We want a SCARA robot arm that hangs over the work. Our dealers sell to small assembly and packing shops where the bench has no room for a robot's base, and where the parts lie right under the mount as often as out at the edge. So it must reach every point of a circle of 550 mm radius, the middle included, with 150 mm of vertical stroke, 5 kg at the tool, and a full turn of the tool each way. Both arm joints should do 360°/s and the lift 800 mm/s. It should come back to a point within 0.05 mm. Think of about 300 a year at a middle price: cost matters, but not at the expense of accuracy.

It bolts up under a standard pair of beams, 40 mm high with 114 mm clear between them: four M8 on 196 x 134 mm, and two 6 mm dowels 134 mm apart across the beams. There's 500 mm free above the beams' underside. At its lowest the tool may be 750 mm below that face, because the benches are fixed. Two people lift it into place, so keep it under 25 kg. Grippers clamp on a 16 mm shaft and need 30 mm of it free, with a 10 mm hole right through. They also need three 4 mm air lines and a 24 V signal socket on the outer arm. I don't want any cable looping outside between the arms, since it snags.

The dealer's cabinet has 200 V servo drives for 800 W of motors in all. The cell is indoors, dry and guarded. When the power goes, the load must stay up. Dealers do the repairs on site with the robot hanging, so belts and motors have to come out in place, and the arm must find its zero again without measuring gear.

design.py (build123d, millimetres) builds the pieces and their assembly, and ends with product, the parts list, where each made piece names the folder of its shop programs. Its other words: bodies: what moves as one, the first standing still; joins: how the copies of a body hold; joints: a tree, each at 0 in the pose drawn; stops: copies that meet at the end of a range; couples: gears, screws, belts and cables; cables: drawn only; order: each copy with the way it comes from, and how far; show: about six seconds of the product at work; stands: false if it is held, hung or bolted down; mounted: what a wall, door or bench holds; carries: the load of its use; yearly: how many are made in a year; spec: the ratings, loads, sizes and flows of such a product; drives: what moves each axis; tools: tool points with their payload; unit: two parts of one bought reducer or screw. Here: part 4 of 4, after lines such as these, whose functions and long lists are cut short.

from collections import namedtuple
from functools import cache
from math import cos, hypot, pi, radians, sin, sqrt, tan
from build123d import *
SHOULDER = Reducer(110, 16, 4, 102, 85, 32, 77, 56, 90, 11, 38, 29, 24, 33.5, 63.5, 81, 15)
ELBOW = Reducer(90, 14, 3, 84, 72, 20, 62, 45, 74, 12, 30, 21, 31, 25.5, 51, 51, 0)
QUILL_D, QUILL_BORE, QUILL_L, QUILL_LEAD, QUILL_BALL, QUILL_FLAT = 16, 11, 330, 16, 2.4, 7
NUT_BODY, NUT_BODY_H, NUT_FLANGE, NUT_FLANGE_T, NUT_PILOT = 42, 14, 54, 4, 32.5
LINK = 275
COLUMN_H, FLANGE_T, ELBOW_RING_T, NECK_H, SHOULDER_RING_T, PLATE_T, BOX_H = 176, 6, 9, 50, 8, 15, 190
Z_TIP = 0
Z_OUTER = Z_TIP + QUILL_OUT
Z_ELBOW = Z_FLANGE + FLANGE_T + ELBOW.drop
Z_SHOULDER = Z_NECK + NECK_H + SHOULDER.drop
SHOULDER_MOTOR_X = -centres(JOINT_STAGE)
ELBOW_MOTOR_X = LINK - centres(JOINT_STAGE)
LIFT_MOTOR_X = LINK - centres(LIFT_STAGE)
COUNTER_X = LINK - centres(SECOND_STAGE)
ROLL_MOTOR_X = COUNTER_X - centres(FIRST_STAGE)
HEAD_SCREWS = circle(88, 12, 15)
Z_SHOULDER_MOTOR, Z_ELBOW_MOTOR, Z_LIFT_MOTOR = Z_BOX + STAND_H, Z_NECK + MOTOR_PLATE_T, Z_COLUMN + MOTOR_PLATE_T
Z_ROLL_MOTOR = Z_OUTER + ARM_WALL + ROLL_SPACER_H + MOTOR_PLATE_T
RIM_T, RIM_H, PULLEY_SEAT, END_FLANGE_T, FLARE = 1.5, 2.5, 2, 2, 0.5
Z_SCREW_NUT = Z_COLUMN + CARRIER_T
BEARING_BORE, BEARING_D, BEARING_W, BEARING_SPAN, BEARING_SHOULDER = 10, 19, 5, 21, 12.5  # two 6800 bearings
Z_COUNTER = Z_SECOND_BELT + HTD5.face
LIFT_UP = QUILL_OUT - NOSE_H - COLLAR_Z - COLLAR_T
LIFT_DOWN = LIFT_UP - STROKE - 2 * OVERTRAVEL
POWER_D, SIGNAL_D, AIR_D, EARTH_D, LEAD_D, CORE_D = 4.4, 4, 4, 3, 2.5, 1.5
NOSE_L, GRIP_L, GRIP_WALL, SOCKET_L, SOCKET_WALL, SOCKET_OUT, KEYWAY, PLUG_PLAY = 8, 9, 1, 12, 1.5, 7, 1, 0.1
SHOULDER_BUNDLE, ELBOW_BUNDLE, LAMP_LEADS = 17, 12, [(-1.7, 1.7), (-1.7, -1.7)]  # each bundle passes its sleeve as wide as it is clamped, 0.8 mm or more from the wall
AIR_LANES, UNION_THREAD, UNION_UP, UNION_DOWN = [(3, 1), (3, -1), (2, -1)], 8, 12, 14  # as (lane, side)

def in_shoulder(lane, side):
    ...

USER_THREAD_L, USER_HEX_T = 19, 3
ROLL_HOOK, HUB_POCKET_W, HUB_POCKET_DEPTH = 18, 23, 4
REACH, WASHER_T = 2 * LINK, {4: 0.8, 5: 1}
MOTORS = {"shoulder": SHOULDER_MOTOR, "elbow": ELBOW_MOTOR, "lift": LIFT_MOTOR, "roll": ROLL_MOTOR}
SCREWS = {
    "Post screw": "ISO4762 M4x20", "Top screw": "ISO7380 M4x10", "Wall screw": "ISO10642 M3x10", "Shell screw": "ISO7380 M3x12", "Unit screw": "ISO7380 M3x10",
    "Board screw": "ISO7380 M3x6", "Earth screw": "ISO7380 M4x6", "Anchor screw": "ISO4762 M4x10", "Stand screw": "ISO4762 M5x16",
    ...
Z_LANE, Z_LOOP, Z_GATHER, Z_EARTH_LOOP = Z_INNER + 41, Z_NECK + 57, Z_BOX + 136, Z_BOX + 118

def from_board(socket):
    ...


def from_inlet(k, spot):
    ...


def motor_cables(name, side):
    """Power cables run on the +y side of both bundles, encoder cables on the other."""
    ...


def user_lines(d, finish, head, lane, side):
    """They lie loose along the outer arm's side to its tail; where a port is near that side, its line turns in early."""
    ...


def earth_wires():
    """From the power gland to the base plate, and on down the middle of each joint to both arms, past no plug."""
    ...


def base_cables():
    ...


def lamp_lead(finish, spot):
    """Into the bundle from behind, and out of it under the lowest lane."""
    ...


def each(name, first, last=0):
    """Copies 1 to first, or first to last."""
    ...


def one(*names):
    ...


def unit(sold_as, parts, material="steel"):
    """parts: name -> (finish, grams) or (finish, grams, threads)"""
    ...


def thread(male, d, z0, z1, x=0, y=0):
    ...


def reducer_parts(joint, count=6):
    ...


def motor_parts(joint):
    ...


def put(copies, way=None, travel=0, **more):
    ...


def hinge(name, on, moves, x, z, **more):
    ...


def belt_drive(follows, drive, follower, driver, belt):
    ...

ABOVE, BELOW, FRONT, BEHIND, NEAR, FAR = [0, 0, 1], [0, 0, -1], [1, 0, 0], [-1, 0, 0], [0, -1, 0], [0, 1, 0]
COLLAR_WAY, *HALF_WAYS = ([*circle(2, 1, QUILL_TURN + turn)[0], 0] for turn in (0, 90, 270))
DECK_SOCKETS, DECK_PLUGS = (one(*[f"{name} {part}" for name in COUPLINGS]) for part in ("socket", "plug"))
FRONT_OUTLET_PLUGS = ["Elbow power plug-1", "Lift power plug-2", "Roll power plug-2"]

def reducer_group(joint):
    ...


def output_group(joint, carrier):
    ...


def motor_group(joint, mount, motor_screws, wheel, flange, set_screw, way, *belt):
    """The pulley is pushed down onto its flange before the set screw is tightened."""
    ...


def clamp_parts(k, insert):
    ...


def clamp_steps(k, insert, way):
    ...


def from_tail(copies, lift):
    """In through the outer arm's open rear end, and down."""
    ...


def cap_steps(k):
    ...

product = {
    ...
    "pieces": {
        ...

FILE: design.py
        **{name: {"bought": size} for name, size in {
            **SCREWS, "Stand washer": "ISO7089 M5", "Plate washer": "ISO7089 M4", "Counter washer": "ISO7089 M4", "Dowel": "ISO2338 4x10", "Standoff": "STANDOFF M3x10",
            "Bearing inner ring": "BEARING 6800", "Bearing outer ring": "BEARING 6800", "Shoulder ring seal": "ORING 90x1.5", "Elbow ring seal": "ORING 74x1.5",
            "Shoulder output seal": "ORING 50x2.5", "Elbow output seal": "ORING 39x2.5"}.items()},
        **{name: {"bought": SCREWS[name], "finish": "stainless steel"} for name in ("Column screw", "Cap screw", "Hood screw", "Top screw", "Wall screw", "Shell screw", "Cover screw")},
        **unit(f"{SCREWS['Elbow pulley screw']}, head 4.5 mm, class 10.9", {"Elbow pulley screw": ("blackened steel", 1.4, [thread(True, 3, 0, -25)])}),
    },
    # Belts and crossed rollers run round, but stay with the link that carries them
    "bodies": {
        "base": one("Base plate"),
        "shoulder rotor": one("Shoulder rotor", "Motor pulley", "Motor flange", "Motor flange screw", "Joint set screw"),
        "shoulder input": one("Shoulder wave generator", "Shoulder pulley") + each("Joint pulley screw", 6),
        "inner arm": one("Shoulder circular spline", "Shoulder sleeve", "Shoulder output seal", "Neck", "Dowel", "Inner arm", "Access cover", "Lamp", "Lamp nut", "Elbow hood", "Elbow motor plate",
                         "Elbow stator", "Elbow encoder", "Elbow ring", "Elbow ring seal", "Shoulder grommet", "Harness tray", "Coupling deck") + reducer_parts("Elbow", 4)
        + ["Joint belt-2", "Power plug-2", "Encoder plug-2", "Earth lug-1", "Bent earth lug-3", "Earth screw-3", "Earth screw-5"] + each("Neck screw", 16) + each("Arm screw", 8) + each("Cover screw", 4)
        + each("End cap", 2) + each("Cap screw", 8) + each("Hood screw", 6) + each("Plate washer", 4) + each("Plate screw", 4) + each("Elbow motor screw", 4)
        + each("Elbow ring screw", 12) + each("Short spacer", 2) + each("Anchor screw", 3, 4) + DECK_SOCKETS + DECK_PLUGS + each("Air union", 3) + each("Union nut", 3)
        + clamp_parts(2, "Elbow insert-1") + each("Tray screw", 4) + each("Cable tie", 4) + each("Blanking plug", 4),
        "elbow rotor": ["Elbow rotor-1", "Motor pulley-2", "Motor flange-2", "Motor flange screw-2", "Joint set screw-2"],
        "elbow input": one("Elbow wave generator", "Elbow pulley") + each("Elbow pulley screw", 6),
        "outer arm": one("Elbow circular spline", "Elbow sleeve", "Sleeve mouth", "Elbow output seal", "Elbow flange", "Column", "Outer arm", "Belt cover", "User socket", "Rear hood", "Front hood",
                         "Lift stator", "Lift brake", "Lift encoder", "Roll stator", "Roll brake", "Roll encoder", "Lift belt", "First roll belt", "Second roll belt", "Counter plate", "Counter axle",
                         "Bearing spacer", "Bearing washer", "Bearing screw", "Spline nut ring", "Nut carrier", "Screw nut ring", "Jack block", "Jack screw")
        + ["Access cover-2", "Bent earth lug-4", "Earth screw-4", "Bulkhead nut-4", "User line plug-2"] + each("Dowel", 2, 3) + each("Riser grommet", 2) + clamp_parts(3, "Elbow insert-2")
        + each("Cable clip", 4) + each("Clip screw", 4) + each("Floor screw", 2) + each("Flange screw", 16) + each("Column screw", 12) + each("Arm screw", 9, 16) + each("Cover screw", 5, 12)
        + each("Air union", 4, 6) + each("Union nut", 4, 6) + each("End cap", 3, 4) + each("Cap screw", 9, 16) + each("Hood screw", 7, 16) + each("Wrist motor plate", 2) + each("Motor spacer", 4)
        + each("Plate washer", 5, 12) + each("Plate screw", 5, 12) + each("Wrist motor screw", 8) + each("Power plug", 3, 4) + each("Encoder plug", 3, 4)
        + each("Counter washer", 4) + each("Counter screw", 4) + each("Axle screw", 4) + each("Bearing inner ring", 2) + each("Carrier screw", 4) + each("Nut ring screw", 12),
        "lift rotor": one("Lift rotor", "Lift pulley", "Lift flange", "Lift flange screw", "Wrist set screw"),
        "screw nut": one("Screw nut", "Nut pulley") + each("Nut pulley screw", 4),
        "roll rotor": one("Roll rotor", "Roll pinion", "Pinion flange") + ["Wrist set screw-2"],
        "counter pulley": one("Counter pulley", "Counter flange", "Wheel flange") + each("Wheel screw", 4) + each("Bearing outer ring", 2),
        "spline nut": one("Spline nut", "Spline pulley") + each("Spline pulley screw", 4),
        "quill": one("Quill", "Buffer", "Stop collar", "Collar set screw") + each("Collar half", 2) + each("Collar screw", 2),
    },
    "joins": [
        ["Dowel-1", "Neck-1", "press"], ["Dowel-2", "Column-1", "press"], ["Dowel-3", "Column-1", "press"], ["Buffer-1", "Quill-1", "press"], ["Backup cell-1", "Cell holder-1", "snap"],
        ["Shoulder sleeve-1", "Neck-1", "press"], ["Elbow sleeve-1", "Elbow flange-1", "press"], ["Sleeve mouth-1", "Elbow sleeve-1", "press"],
        *[[plug, "Inner arm-1", "press"] for plug in each("Blanking plug", 4)], ["User line plug-2", "User socket-1", "snap"],
        ["Counter flange-1", "Counter pulley-1", "press"], ["Pinion flange-1", "Roll pinion-1", "press"], *[[half, "Quill-1", "clamp"] for half in each("Collar half", 2)],
        *[[clamp, insert, "clamp"] for clamp, insert in zip(each("Cable clamp", 3), one("Shoulder insert") + each("Elbow insert", 2))],
        *[[tie, "Harness tray-1", "tie"] for tie in each("Cable tie", 4)],
        *[[standoff, "Back wall-1", "press"] for standoff in each("Standoff", 4)],
        # Light seats, k5 and M7: the screw, the spacer and the land hold the rings along the axle.
        *[[ring, "Counter axle-1", "press"] for ring in each("Bearing inner ring", 2)], *[[ring, "Counter pulley-1", "press"] for ring in each("Bearing outer ring", 2)],
        *[[plug, "Plug block-1", "snap"] for plug in FRONT_OUTLET_PLUGS + one("Shoulder power plug", "Trunk plug")],
        *[[plug, socket, "snap"] for plug, socket in zip(DECK_PLUGS, DECK_SOCKETS)], *[[socket, "Coupling deck-1", "snap"] for socket in DECK_SOCKETS],
        *[[plug, f"{joint.title()} stator-1", "snap"] for plug, joint in zip(each("Power plug", 4), MOTORS)],
        *[[plug, f"{joint.title()} encoder-1", "snap"] for plug, joint in zip(each("Encoder plug", 4), MOTORS)],
    ],
    # Shoulder, elbow and roll end at the controller's limits. The lift's range is from stop to stop: its 150 mm stroke ends 3 mm short of each, and its zero is set at the top one.
    "joints": [
        hinge("shoulder", "base", "inner arm", 0, Z_SHOULDER - SHOULDER.race / 2, range=[-180, 180]),
        hinge("shoulder input", "base", "shoulder input", 0, Z_SHOULDER + SHOULDER.pilot_h / 2),
        hinge("shoulder motor", "base", "shoulder rotor", SHOULDER_MOTOR_X, Z_SHOULDER_MOTOR),
        hinge("elbow", "inner arm", "outer arm", LINK, Z_ELBOW - ELBOW.race / 2, range=[-180, 180]),
        hinge("elbow input", "inner arm", "elbow input", LINK, Z_ELBOW + ELBOW.pilot_h / 2),
        hinge("elbow motor", "inner arm", "elbow rotor", ELBOW_MOTOR_X, Z_ELBOW_MOTOR),
        hinge("roll", "outer arm", "spline nut", REACH, Z_OUTER + NUT_FLANGE_T, range=[-360, 360]),
        hinge("counter", "outer arm", "counter pulley", LINK + COUNTER_X, Z_COUNTER - BEARING_SPAN / 2),
        hinge("roll motor", "outer arm", "roll rotor", LINK + ROLL_MOTOR_X, Z_ROLL_MOTOR),
        {"name": "lift", "type": "slide", "on": "spline nut", "moves": "quill", "at": [REACH, 0, Z_OUTER], "axis": [0, 0, 1], "range": [LIFT_DOWN, LIFT_UP]},
        hinge("screw nut", "outer arm", "screw nut", REACH, Z_SCREW_NUT - NUT_FLANGE_T),
        hinge("lift motor", "outer arm", "lift rotor", LINK + LIFT_MOTOR_X, Z_LIFT_MOTOR),
    ],
    "stops": [{"joint": "lift", "at": LIFT_UP, "between": ["Stop collar-1", "Spline nut-1"]}, {"joint": "lift", "at": LIFT_DOWN, "between": ["Buffer-1", "Screw nut-1"]}],
    "couples": [
        {"follows": "shoulder input", "drive": "shoulder", "ratio": SHOULDER.ratio, "between": ["Shoulder wave generator-1", "Shoulder circular spline-1"], "unit": True},
        belt_drive("shoulder motor", "shoulder input", "Motor pulley-1", "Shoulder pulley-1", "Joint belt-1"),
        {"follows": "elbow input", "drive": "elbow", "ratio": ELBOW.ratio, "between": ["Elbow wave generator-1", "Elbow circular spline-1"], "unit": True},
        belt_drive("elbow motor", "elbow input", "Motor pulley-2", "Elbow pulley-1", "Joint belt-2"),
        belt_drive("counter", "roll", "Counter pulley-1", "Spline pulley-1", "Second roll belt-1"),
        belt_drive("roll motor", "counter", "Roll pinion-1", "Counter pulley-1", "First roll belt-1"),
        # The screw nut also turns one to one with the roll, or the quill would spiral; only its turn for the lift is coupled
        {"follows": "screw nut", "drive": "lift", "ratio": -360 / QUILL_LEAD, "between": ["Screw nut-1", "Quill-1"], "unit": True},
        belt_drive("lift motor", "screw nut", "Lift pulley-1", "Nut pulley-1", "Lift belt-1"),
    ],
    # Shoulder and elbow are rated by their reducers; the lift by 0.32 N m at 44:34 on a 16 mm lead and the roll by 0.32 N m at 11.9:1, less a tenth for losses.
    "drives": [
        {"joint": "shoulder", "by": ["Shoulder stator-1", "Shoulder rotor-1"], "rated": 63, "peak": 137, "speed": 360, "brake": False},
        {"joint": "elbow", "by": ["Elbow stator-1", "Elbow rotor-1"], "rated": 24, "peak": 56, "speed": 360, "brake": False},
        {"joint": "lift", "by": ["Lift stator-1", "Lift rotor-1"], "rated": 145, "peak": 430, "speed": 800, "brake": True, "with": "roll"},
        {"joint": "roll", "by": ["Roll stator-1", "Roll rotor-1"], "rated": 3.4, "peak": 10, "speed": 1450, "brake": True},
    ],
    "tools": [{"on": "Quill-1", "at": [REACH, 0, Z_TIP], "payload_kg": 5}],
    # The mains fuse, the servo drives, the fused 24 V and 5 V supplies and the two-channel stop circuit are in the controller's cabinet;
    #   its stop button and the cell's guard door cut the drives and let the lift and roll brakes close.
    # Motor rail: 200 V three-phase from each drive, through the power gland and the plug block. Shoulder 2.8 A (8.4 peak), elbow 1.6 A (4.8), lift and roll 1.1 A (3.3):
    #   one orange cable each with U, V, W and the motor's earth. The trunk plug's 20 poles take these 16 cores and the four of the brakes.
    # Earth: the trunk's own yellow core of 1.5 mm2 goes from the gland straight to the base plate, and like wires go on to the inner arm and to the outer arm, each end on a screw of its own.
    #   Neck and column are bonded to their arms by bare seats and eight screws each; the box's sheets are masked where they are screwed to the bare posts.
    # Brake rail: 24 V 0.6 A from the controller's brake output, 0.3 A each on two more cores of the lift's and the roll's motor cable.
    # Encoder rail: 5 V 0.4 A from the controller on doubled cores of 22 AWG with a sense pair, through the signal gland and the encoder board; one green cable to each encoder
    #   with three twisted pairs (5 V, data, backup) in a served screen. The screens pass every coupling, and are earthed through the board's four standoffs.
    # Backup rail: 3.6 V 0.2 mA from the cell, by the red lead, and a diode and 100 ohms on the board.
    # Lamp: 5 V 20 mA from the controller's servo-on output, through the board and a red and a black lead.
    # User rail: 24 V 1 A and four signals from the controller, through the board to the user socket (grey cable). Three blue air tubes, 6 bar.
    # Every cable through a joint has a PUR sheath over its cores, and is a robot cable rated for 720 degrees of twist a metre. At the shoulder the lines twist, greased and side by side,
    #   over 330 mm between the base's clamp and the tray's ties: 550 degrees a metre. At the elbow they hang straight through the sleeve, 1 mm from its wall, and the turn
    #   winds and unwinds a slack coil of two turns in the column: under 300 degrees a metre.
    # The cell's lead is a pair, and both trunks go on 3 m to the controller
    "cables": [
        *base_cables(), *earth_wires(), *map(lamp_lead, ("red rubber", "black rubber"), LAMP_LEADS),
        *[cable for name in ("elbow", "roll", "lift") for side in (1, -1) for cable in motor_cables(name, side)],
        *[tube for k, lane in enumerate(AIR_LANES) for tube in user_lines(AIR_D, "blue plastic", from_inlet(k, in_shoulder(*lane)), *lane)],
        *user_lines(SIGNAL_D, "grey rubber", [*from_board("user"), (*in_shoulder(2, 1), Z_GATHER)], 2, 1),
    ],
    # Both halves of the harness are crimped and tested on the bench; the upper one is tied to the tray and goes in with it, the lower one is laid in the outer arm.
    #   Their free ends are threaded through the sleeves after the belts, and the contacts are then latched into their shells; cables have no step
    "order": [
        put(one("Base plate")), put(each("Corner post", 4), ABOVE, 20), put(each("Post screw", 4), BELOW, 30),
        reducer_group("Shoulder"), put(["@Shoulder reducer"], BELOW, 40), put(each("Shoulder ring screw", 12), BELOW, 50),
        output_group("Shoulder", "Neck-1"), put(["@Shoulder output"], BELOW, 100), put(each("Neck screw", 16), BELOW, 70), put(["Dowel-1"], BELOW, 15),
        put(one("Shoulder pulley"), ABOVE, 200), put(each("Joint pulley screw", 6), ABOVE, 200),
        motor_group("Shoulder", "Motor stand-1", each("Shoulder motor screw", 4), "Motor pulley-1", "Motor flange-1", "Joint set screw-1", FRONT, "Joint belt-1"),
        put(["@Shoulder drive"], ABOVE, 200), put(each("Stand washer", 4), ABOVE, 200), put(each("Stand screw", 4), ABOVE, 200),
        put(each("Bent earth lug", 2), ABOVE, 200), put(each("Earth screw", 2), ABOVE, 200), put(each("Long spacer", 2), ABOVE, 200),
        {"group": "anchor", "steps": [put(one("Cable anchor")), *clamp_steps(1, "Shoulder insert-1", NEAR)]}, put(["@anchor"], ABOVE, 120), put(each("Anchor screw", 2), ABOVE, 130),

        {"group": "tray", "steps": [put(one("Harness tray")), put(each("Cable tie", 4), in_place="tied")]},
        {"group": "inner beam", "steps": [
            put(one("Inner arm")), put(one("Shoulder grommet"), ABOVE, 15), put(one("Lamp"), BELOW, 25), put(one("Lamp nut"), path=[[0, 0, 13], [-35, 0, 0]]),
            put(["@tray"], FRONT, 250), put(each("Tray screw", 4), ABOVE, 70)]},
        put(["@inner beam"], BELOW, 20), put(each("Arm screw", 8), BELOW, 80),
        reducer_group("Elbow"), put(["@Elbow reducer"], BELOW, 40), put(each("Elbow ring screw", 12), BELOW, 45),
        output_group("Elbow", "Elbow flange-1"), put(["@Elbow output"], BELOW, 100), put(each("Flange screw", 16), BELOW, 25),
        {"group": "column", "steps": [put(one("Column")), put(["Dowel-2"], BELOW, 15), put(["Dowel-3"], ABOVE, 15)]}, put(["@column"], BELOW, 15),
        *[put([screw], path=[[0, 0, -40], [x, y, 0]]) for screw, (x, y) in zip(each("Column screw", 12), HEAD_SCREWS)],

        put(one("Elbow pulley"), ABOVE, 60), put(each("Elbow pulley screw", 6), ABOVE, 60), put(one("Sleeve mouth"), ABOVE, 25),
        put(["Earth lug-1", "Bent earth lug-3"], ABOVE, 15), put(["Earth screw-3", "Earth screw-5"], ABOVE, 15),
        # The elbow belt hangs on its motor pulley as the drive goes in; its loop is then drawn under the arm's top and dropped over the elbow pulley.
        motor_group("Elbow", "Elbow motor plate-1", each("Elbow motor screw", 4), "Motor pulley-2", "Motor flange-2", "Joint set screw-2", FRONT), put(["@Elbow drive"], ABOVE, 45),
        put(["Joint belt-2"], in_place="threaded"), put(each("Plate washer", 4), ABOVE, 90), put(each("Plate screw", 4), ABOVE, 90), put(each("Short spacer", 2), ABOVE, 40),
        {"group": "deck", "steps": [
            put(one("Coupling deck")), *clamp_steps(2, "Elbow insert-1", FRONT), put(DECK_SOCKETS + each("Air union", 3), ABOVE, 25), put(each("Union nut", 3), BELOW, 20)]},
        put(["@deck"], ABOVE, 70), put(each("Anchor screw", 3, 4), ABOVE, 60),

        {"group": "counter unit", "steps": [
            put(one("Counter pulley")), put(["Bearing inner ring-1", "Bearing outer ring-1"], BELOW, 20), put(one("Bearing spacer"), ABOVE, 30),
            put(["Bearing inner ring-2", "Bearing outer ring-2"], ABOVE, 15), put(one("Counter flange"), ABOVE, 10), put(one("Wheel flange"), BELOW, 10), put(each("Wheel screw", 4), BELOW, 15),
            put(one("Counter axle"), BELOW, 35), put(one("Bearing washer"), ABOVE, 15), put(one("Bearing screw"), ABOVE, 25), put(one("Counter plate"), BELOW, 15), put(each("Axle screw", 4), BELOW, 15)]},
        {"group": "quill unit", "steps": [
            put(one("Quill", "Screw nut", "Screw nut ring")), put(one("Nut carrier"), BELOW, 170), put(each("Nut ring screw", 7, 12), ABOVE, 190),
            put(one("Nut pulley"), BELOW, 150), put(each("Nut pulley screw", 4), BELOW, 150), put(one("Buffer"), ABOVE, 25),
            *[put([half], way, 20) for half, way in zip(each("Collar half", 2), HALF_WAYS)], *[put([screw], way, 25) for screw, way in zip(each("Collar screw", 2), HALF_WAYS)]]},
        motor_group("Lift", "Wrist motor plate-1", each("Wrist motor screw", 4), "Lift pulley-1", "Lift flange-1", "Wrist set screw-1", BEHIND),
        {"group": "pinion", "steps": [put(one("Roll pinion")), put(one("Pinion flange"), ABOVE, 10)]},
        {"group": "Roll drive", "steps": [
            put(["Wrist motor plate-2"]), put(motor_parts("Roll"), ABOVE, 45), put(each("Wrist motor screw", 5, 8), ABOVE, 130), put(["@pinion"], BELOW, 40), put(["Wrist set screw-2"], FRONT, 40)]},
        {"group": "outer beam", "steps": [
            put(one("Outer arm")), put(each("Cable clip", 4), BELOW, 65), put(each("Clip screw", 4), BELOW, 65), put(each("Motor spacer", 4), ABOVE, 70),
            from_tail(one("User socket"), USER_THREAD_L + 1), put(["Bulkhead nut-4"], BELOW, 20), put(each("Air union", 4, 6), BELOW, 25), from_tail(each("Union nut", 4, 6), 8),
            put(one("Spline nut", "Spline nut ring"), BELOW, 30), put(each("Nut ring screw", 6), BELOW, 35),
            put(one("Spline pulley"), path=[[0, 0, PULLEY_SEAT + 1], [105, 0, 0]]), put(each("Spline pulley screw", 4), ABOVE, 60),
            # Both roll belts lie slack in the arm as the counter unit comes up through them; no line runs through their loops.
            # The jack screw tightens the second belt before the plate is screwed fast; then the roll motor is hooked into the first belt and drawn back.
            put(["@counter unit"], BELOW, 50), put(one("First roll belt"), in_place="threaded"), put(one("Second roll belt"), in_place="threaded"),
            put(each("Counter washer", 4), BELOW, 10), put(each("Counter screw", 4), BELOW, 20),
            put(one("Jack block"), BELOW, 15), put(each("Floor screw", 2), BELOW, 20), put(one("Jack screw"), BEHIND, 30),
            put(["@Roll drive"], path=[[ROLL_HOOK, 0, 0], [0, 0, 12], [-ROLL_HOOK, 0, 0], [0, 0, 55]]),
            # The lift belt lies slack round the nut's seat before the quill comes down through it; it is tightened last.
            put(["@Lift drive"], ABOVE, 40), put(one("Lift belt"), in_place="threaded"),
            put(["@quill unit"], ABOVE, 160), put(each("Carrier screw", 4), ABOVE, 190), put(one("Stop collar"), BELOW, 50), put(one("Collar set screw"), COLLAR_WAY, 15),
            put(each("Plate washer", 5, 12), ABOVE, 120), put(each("Plate screw", 5, 12), ABOVE, 120),
            put(["Bent earth lug-4"] + each("Riser grommet", 2), ABOVE, 15), put(["Earth screw-4"], ABOVE, 15), *clamp_steps(3, "Elbow insert-2", FAR),
            put(["Power plug-3"], path=[[0, 0, -10], [0, 90, 0]]), put(["Power plug-4"], path=[[0, 0, -9], [0, -14, 0], [0, 0, 10], [0, -80, 0]]),
            put(each("Encoder plug", 3, 4), path=[[0, 0, -10], [0, -90, 0]]),
            # In service the rear hood lifts off with the elbow at 90 degrees.
            put(one("Rear hood"), ABOVE, 120), put(each("Hood screw", 7, 10), ABOVE, 140)]},
        put(["@outer beam"], BELOW, 30), put(each("Arm screw", 9, 16), BELOW, 80),

        {"group": "back wall", "steps": [
            put(one("Back wall")), put(each("Standoff", 4), FAR, 15), put(one("Encoder board"), NEAR, 15), put(each("Board screw", 4), NEAR, 15),
            put(one("Plug block", "Cell holder"), NEAR, 15), put(each("Unit screw", 4), FAR, 15), put(one("Backup cell"), NEAR, 20)]},
        put(["@back wall"], FAR, 40), put(each("Wall screw", 4), FAR, 20),
        put(one("Shoulder power plug"), path=[[0, 0, -12], [0, -130, 0]]), put(one("Trunk plug"), ABOVE, 80), put(FRONT_OUTLET_PLUGS, NEAR, 110),
        put(one("Power plug", "Encoder plug"), path=[[0, 0, -10], [0, -130, 0]]),
        put(["Power plug-2"], path=[[0, 0, -10], [0, 90, 0]]), put(["Encoder plug-2"], path=[[0, 0, -10], [0, -90, 0]]), put(DECK_PLUGS, ABOVE, 50),
        {"group": "top panel", "steps": [
            put(one("Top panel")), put(one("Signal gland", "Power gland") + each("Air fitting", 3), ABOVE, 25), put(each("Gland nut", 2) + each("Bulkhead nut", 3), BELOW, 25)]},
        put(["@top panel"], ABOVE, 30), put(each("Top screw", 4), ABOVE, 20),
        # The shell lifts off between the frame's members, and its open side passes the trunks: cell, belt and plugs are reached with the robot hung.
        put(one("Base shell"), ABOVE, BOX_H + 30), put(each("Shell screw", 4), BEHIND, 20), put(each("Shell screw", 5, 6), FAR, 20),
        from_tail(["User line plug-2"], NOSE_L + 2), put(each("Access cover", 2) + one("Belt cover"), BELOW, 10), put(each("Cover screw", 12), BELOW, 15),
        put(each("Blanking plug", 2), ABOVE, 10), put(each("Blanking plug", 3, 4), BELOW, 10),
        *[step for k in (1, 2, 3, 4) for step in cap_steps(k)],
        put(one("Elbow hood"), ABOVE, 90), put(one("Front hood"), ABOVE, 195), put(each("Hood screw", 6) + each("Hood screw", 11, 16), ABOVE, 220),
    ],
    "show": [
        {"move": {"shoulder": -50, "elbow": 70, "roll": -20}, "seconds": 1}, {"move": {"lift": -130}, "seconds": 0.5}, {"move": {"lift": 10}, "seconds": 0.5},
        {"move": {"shoulder": 30, "elbow": 175, "roll": 90}, "seconds": 1.1}, {"move": {"shoulder": 135, "elbow": -100, "roll": 270}, "seconds": 1.4},
        {"move": {"lift": -130}, "seconds": 0.5}, {"move": {"lift": 0}, "seconds": 0.5}, {"move": {"shoulder": 0, "elbow": 0, "roll": 0}, "seconds": 1.2},
    ],
    "stands": False,
    "mounted": ["Base plate-1"],
    "carries": [{"on": ["Quill-1"], "newtons": 50}],
    "spec": {
        "grams": 18000,
        "volts": 200, "watts": 800,
    },
}
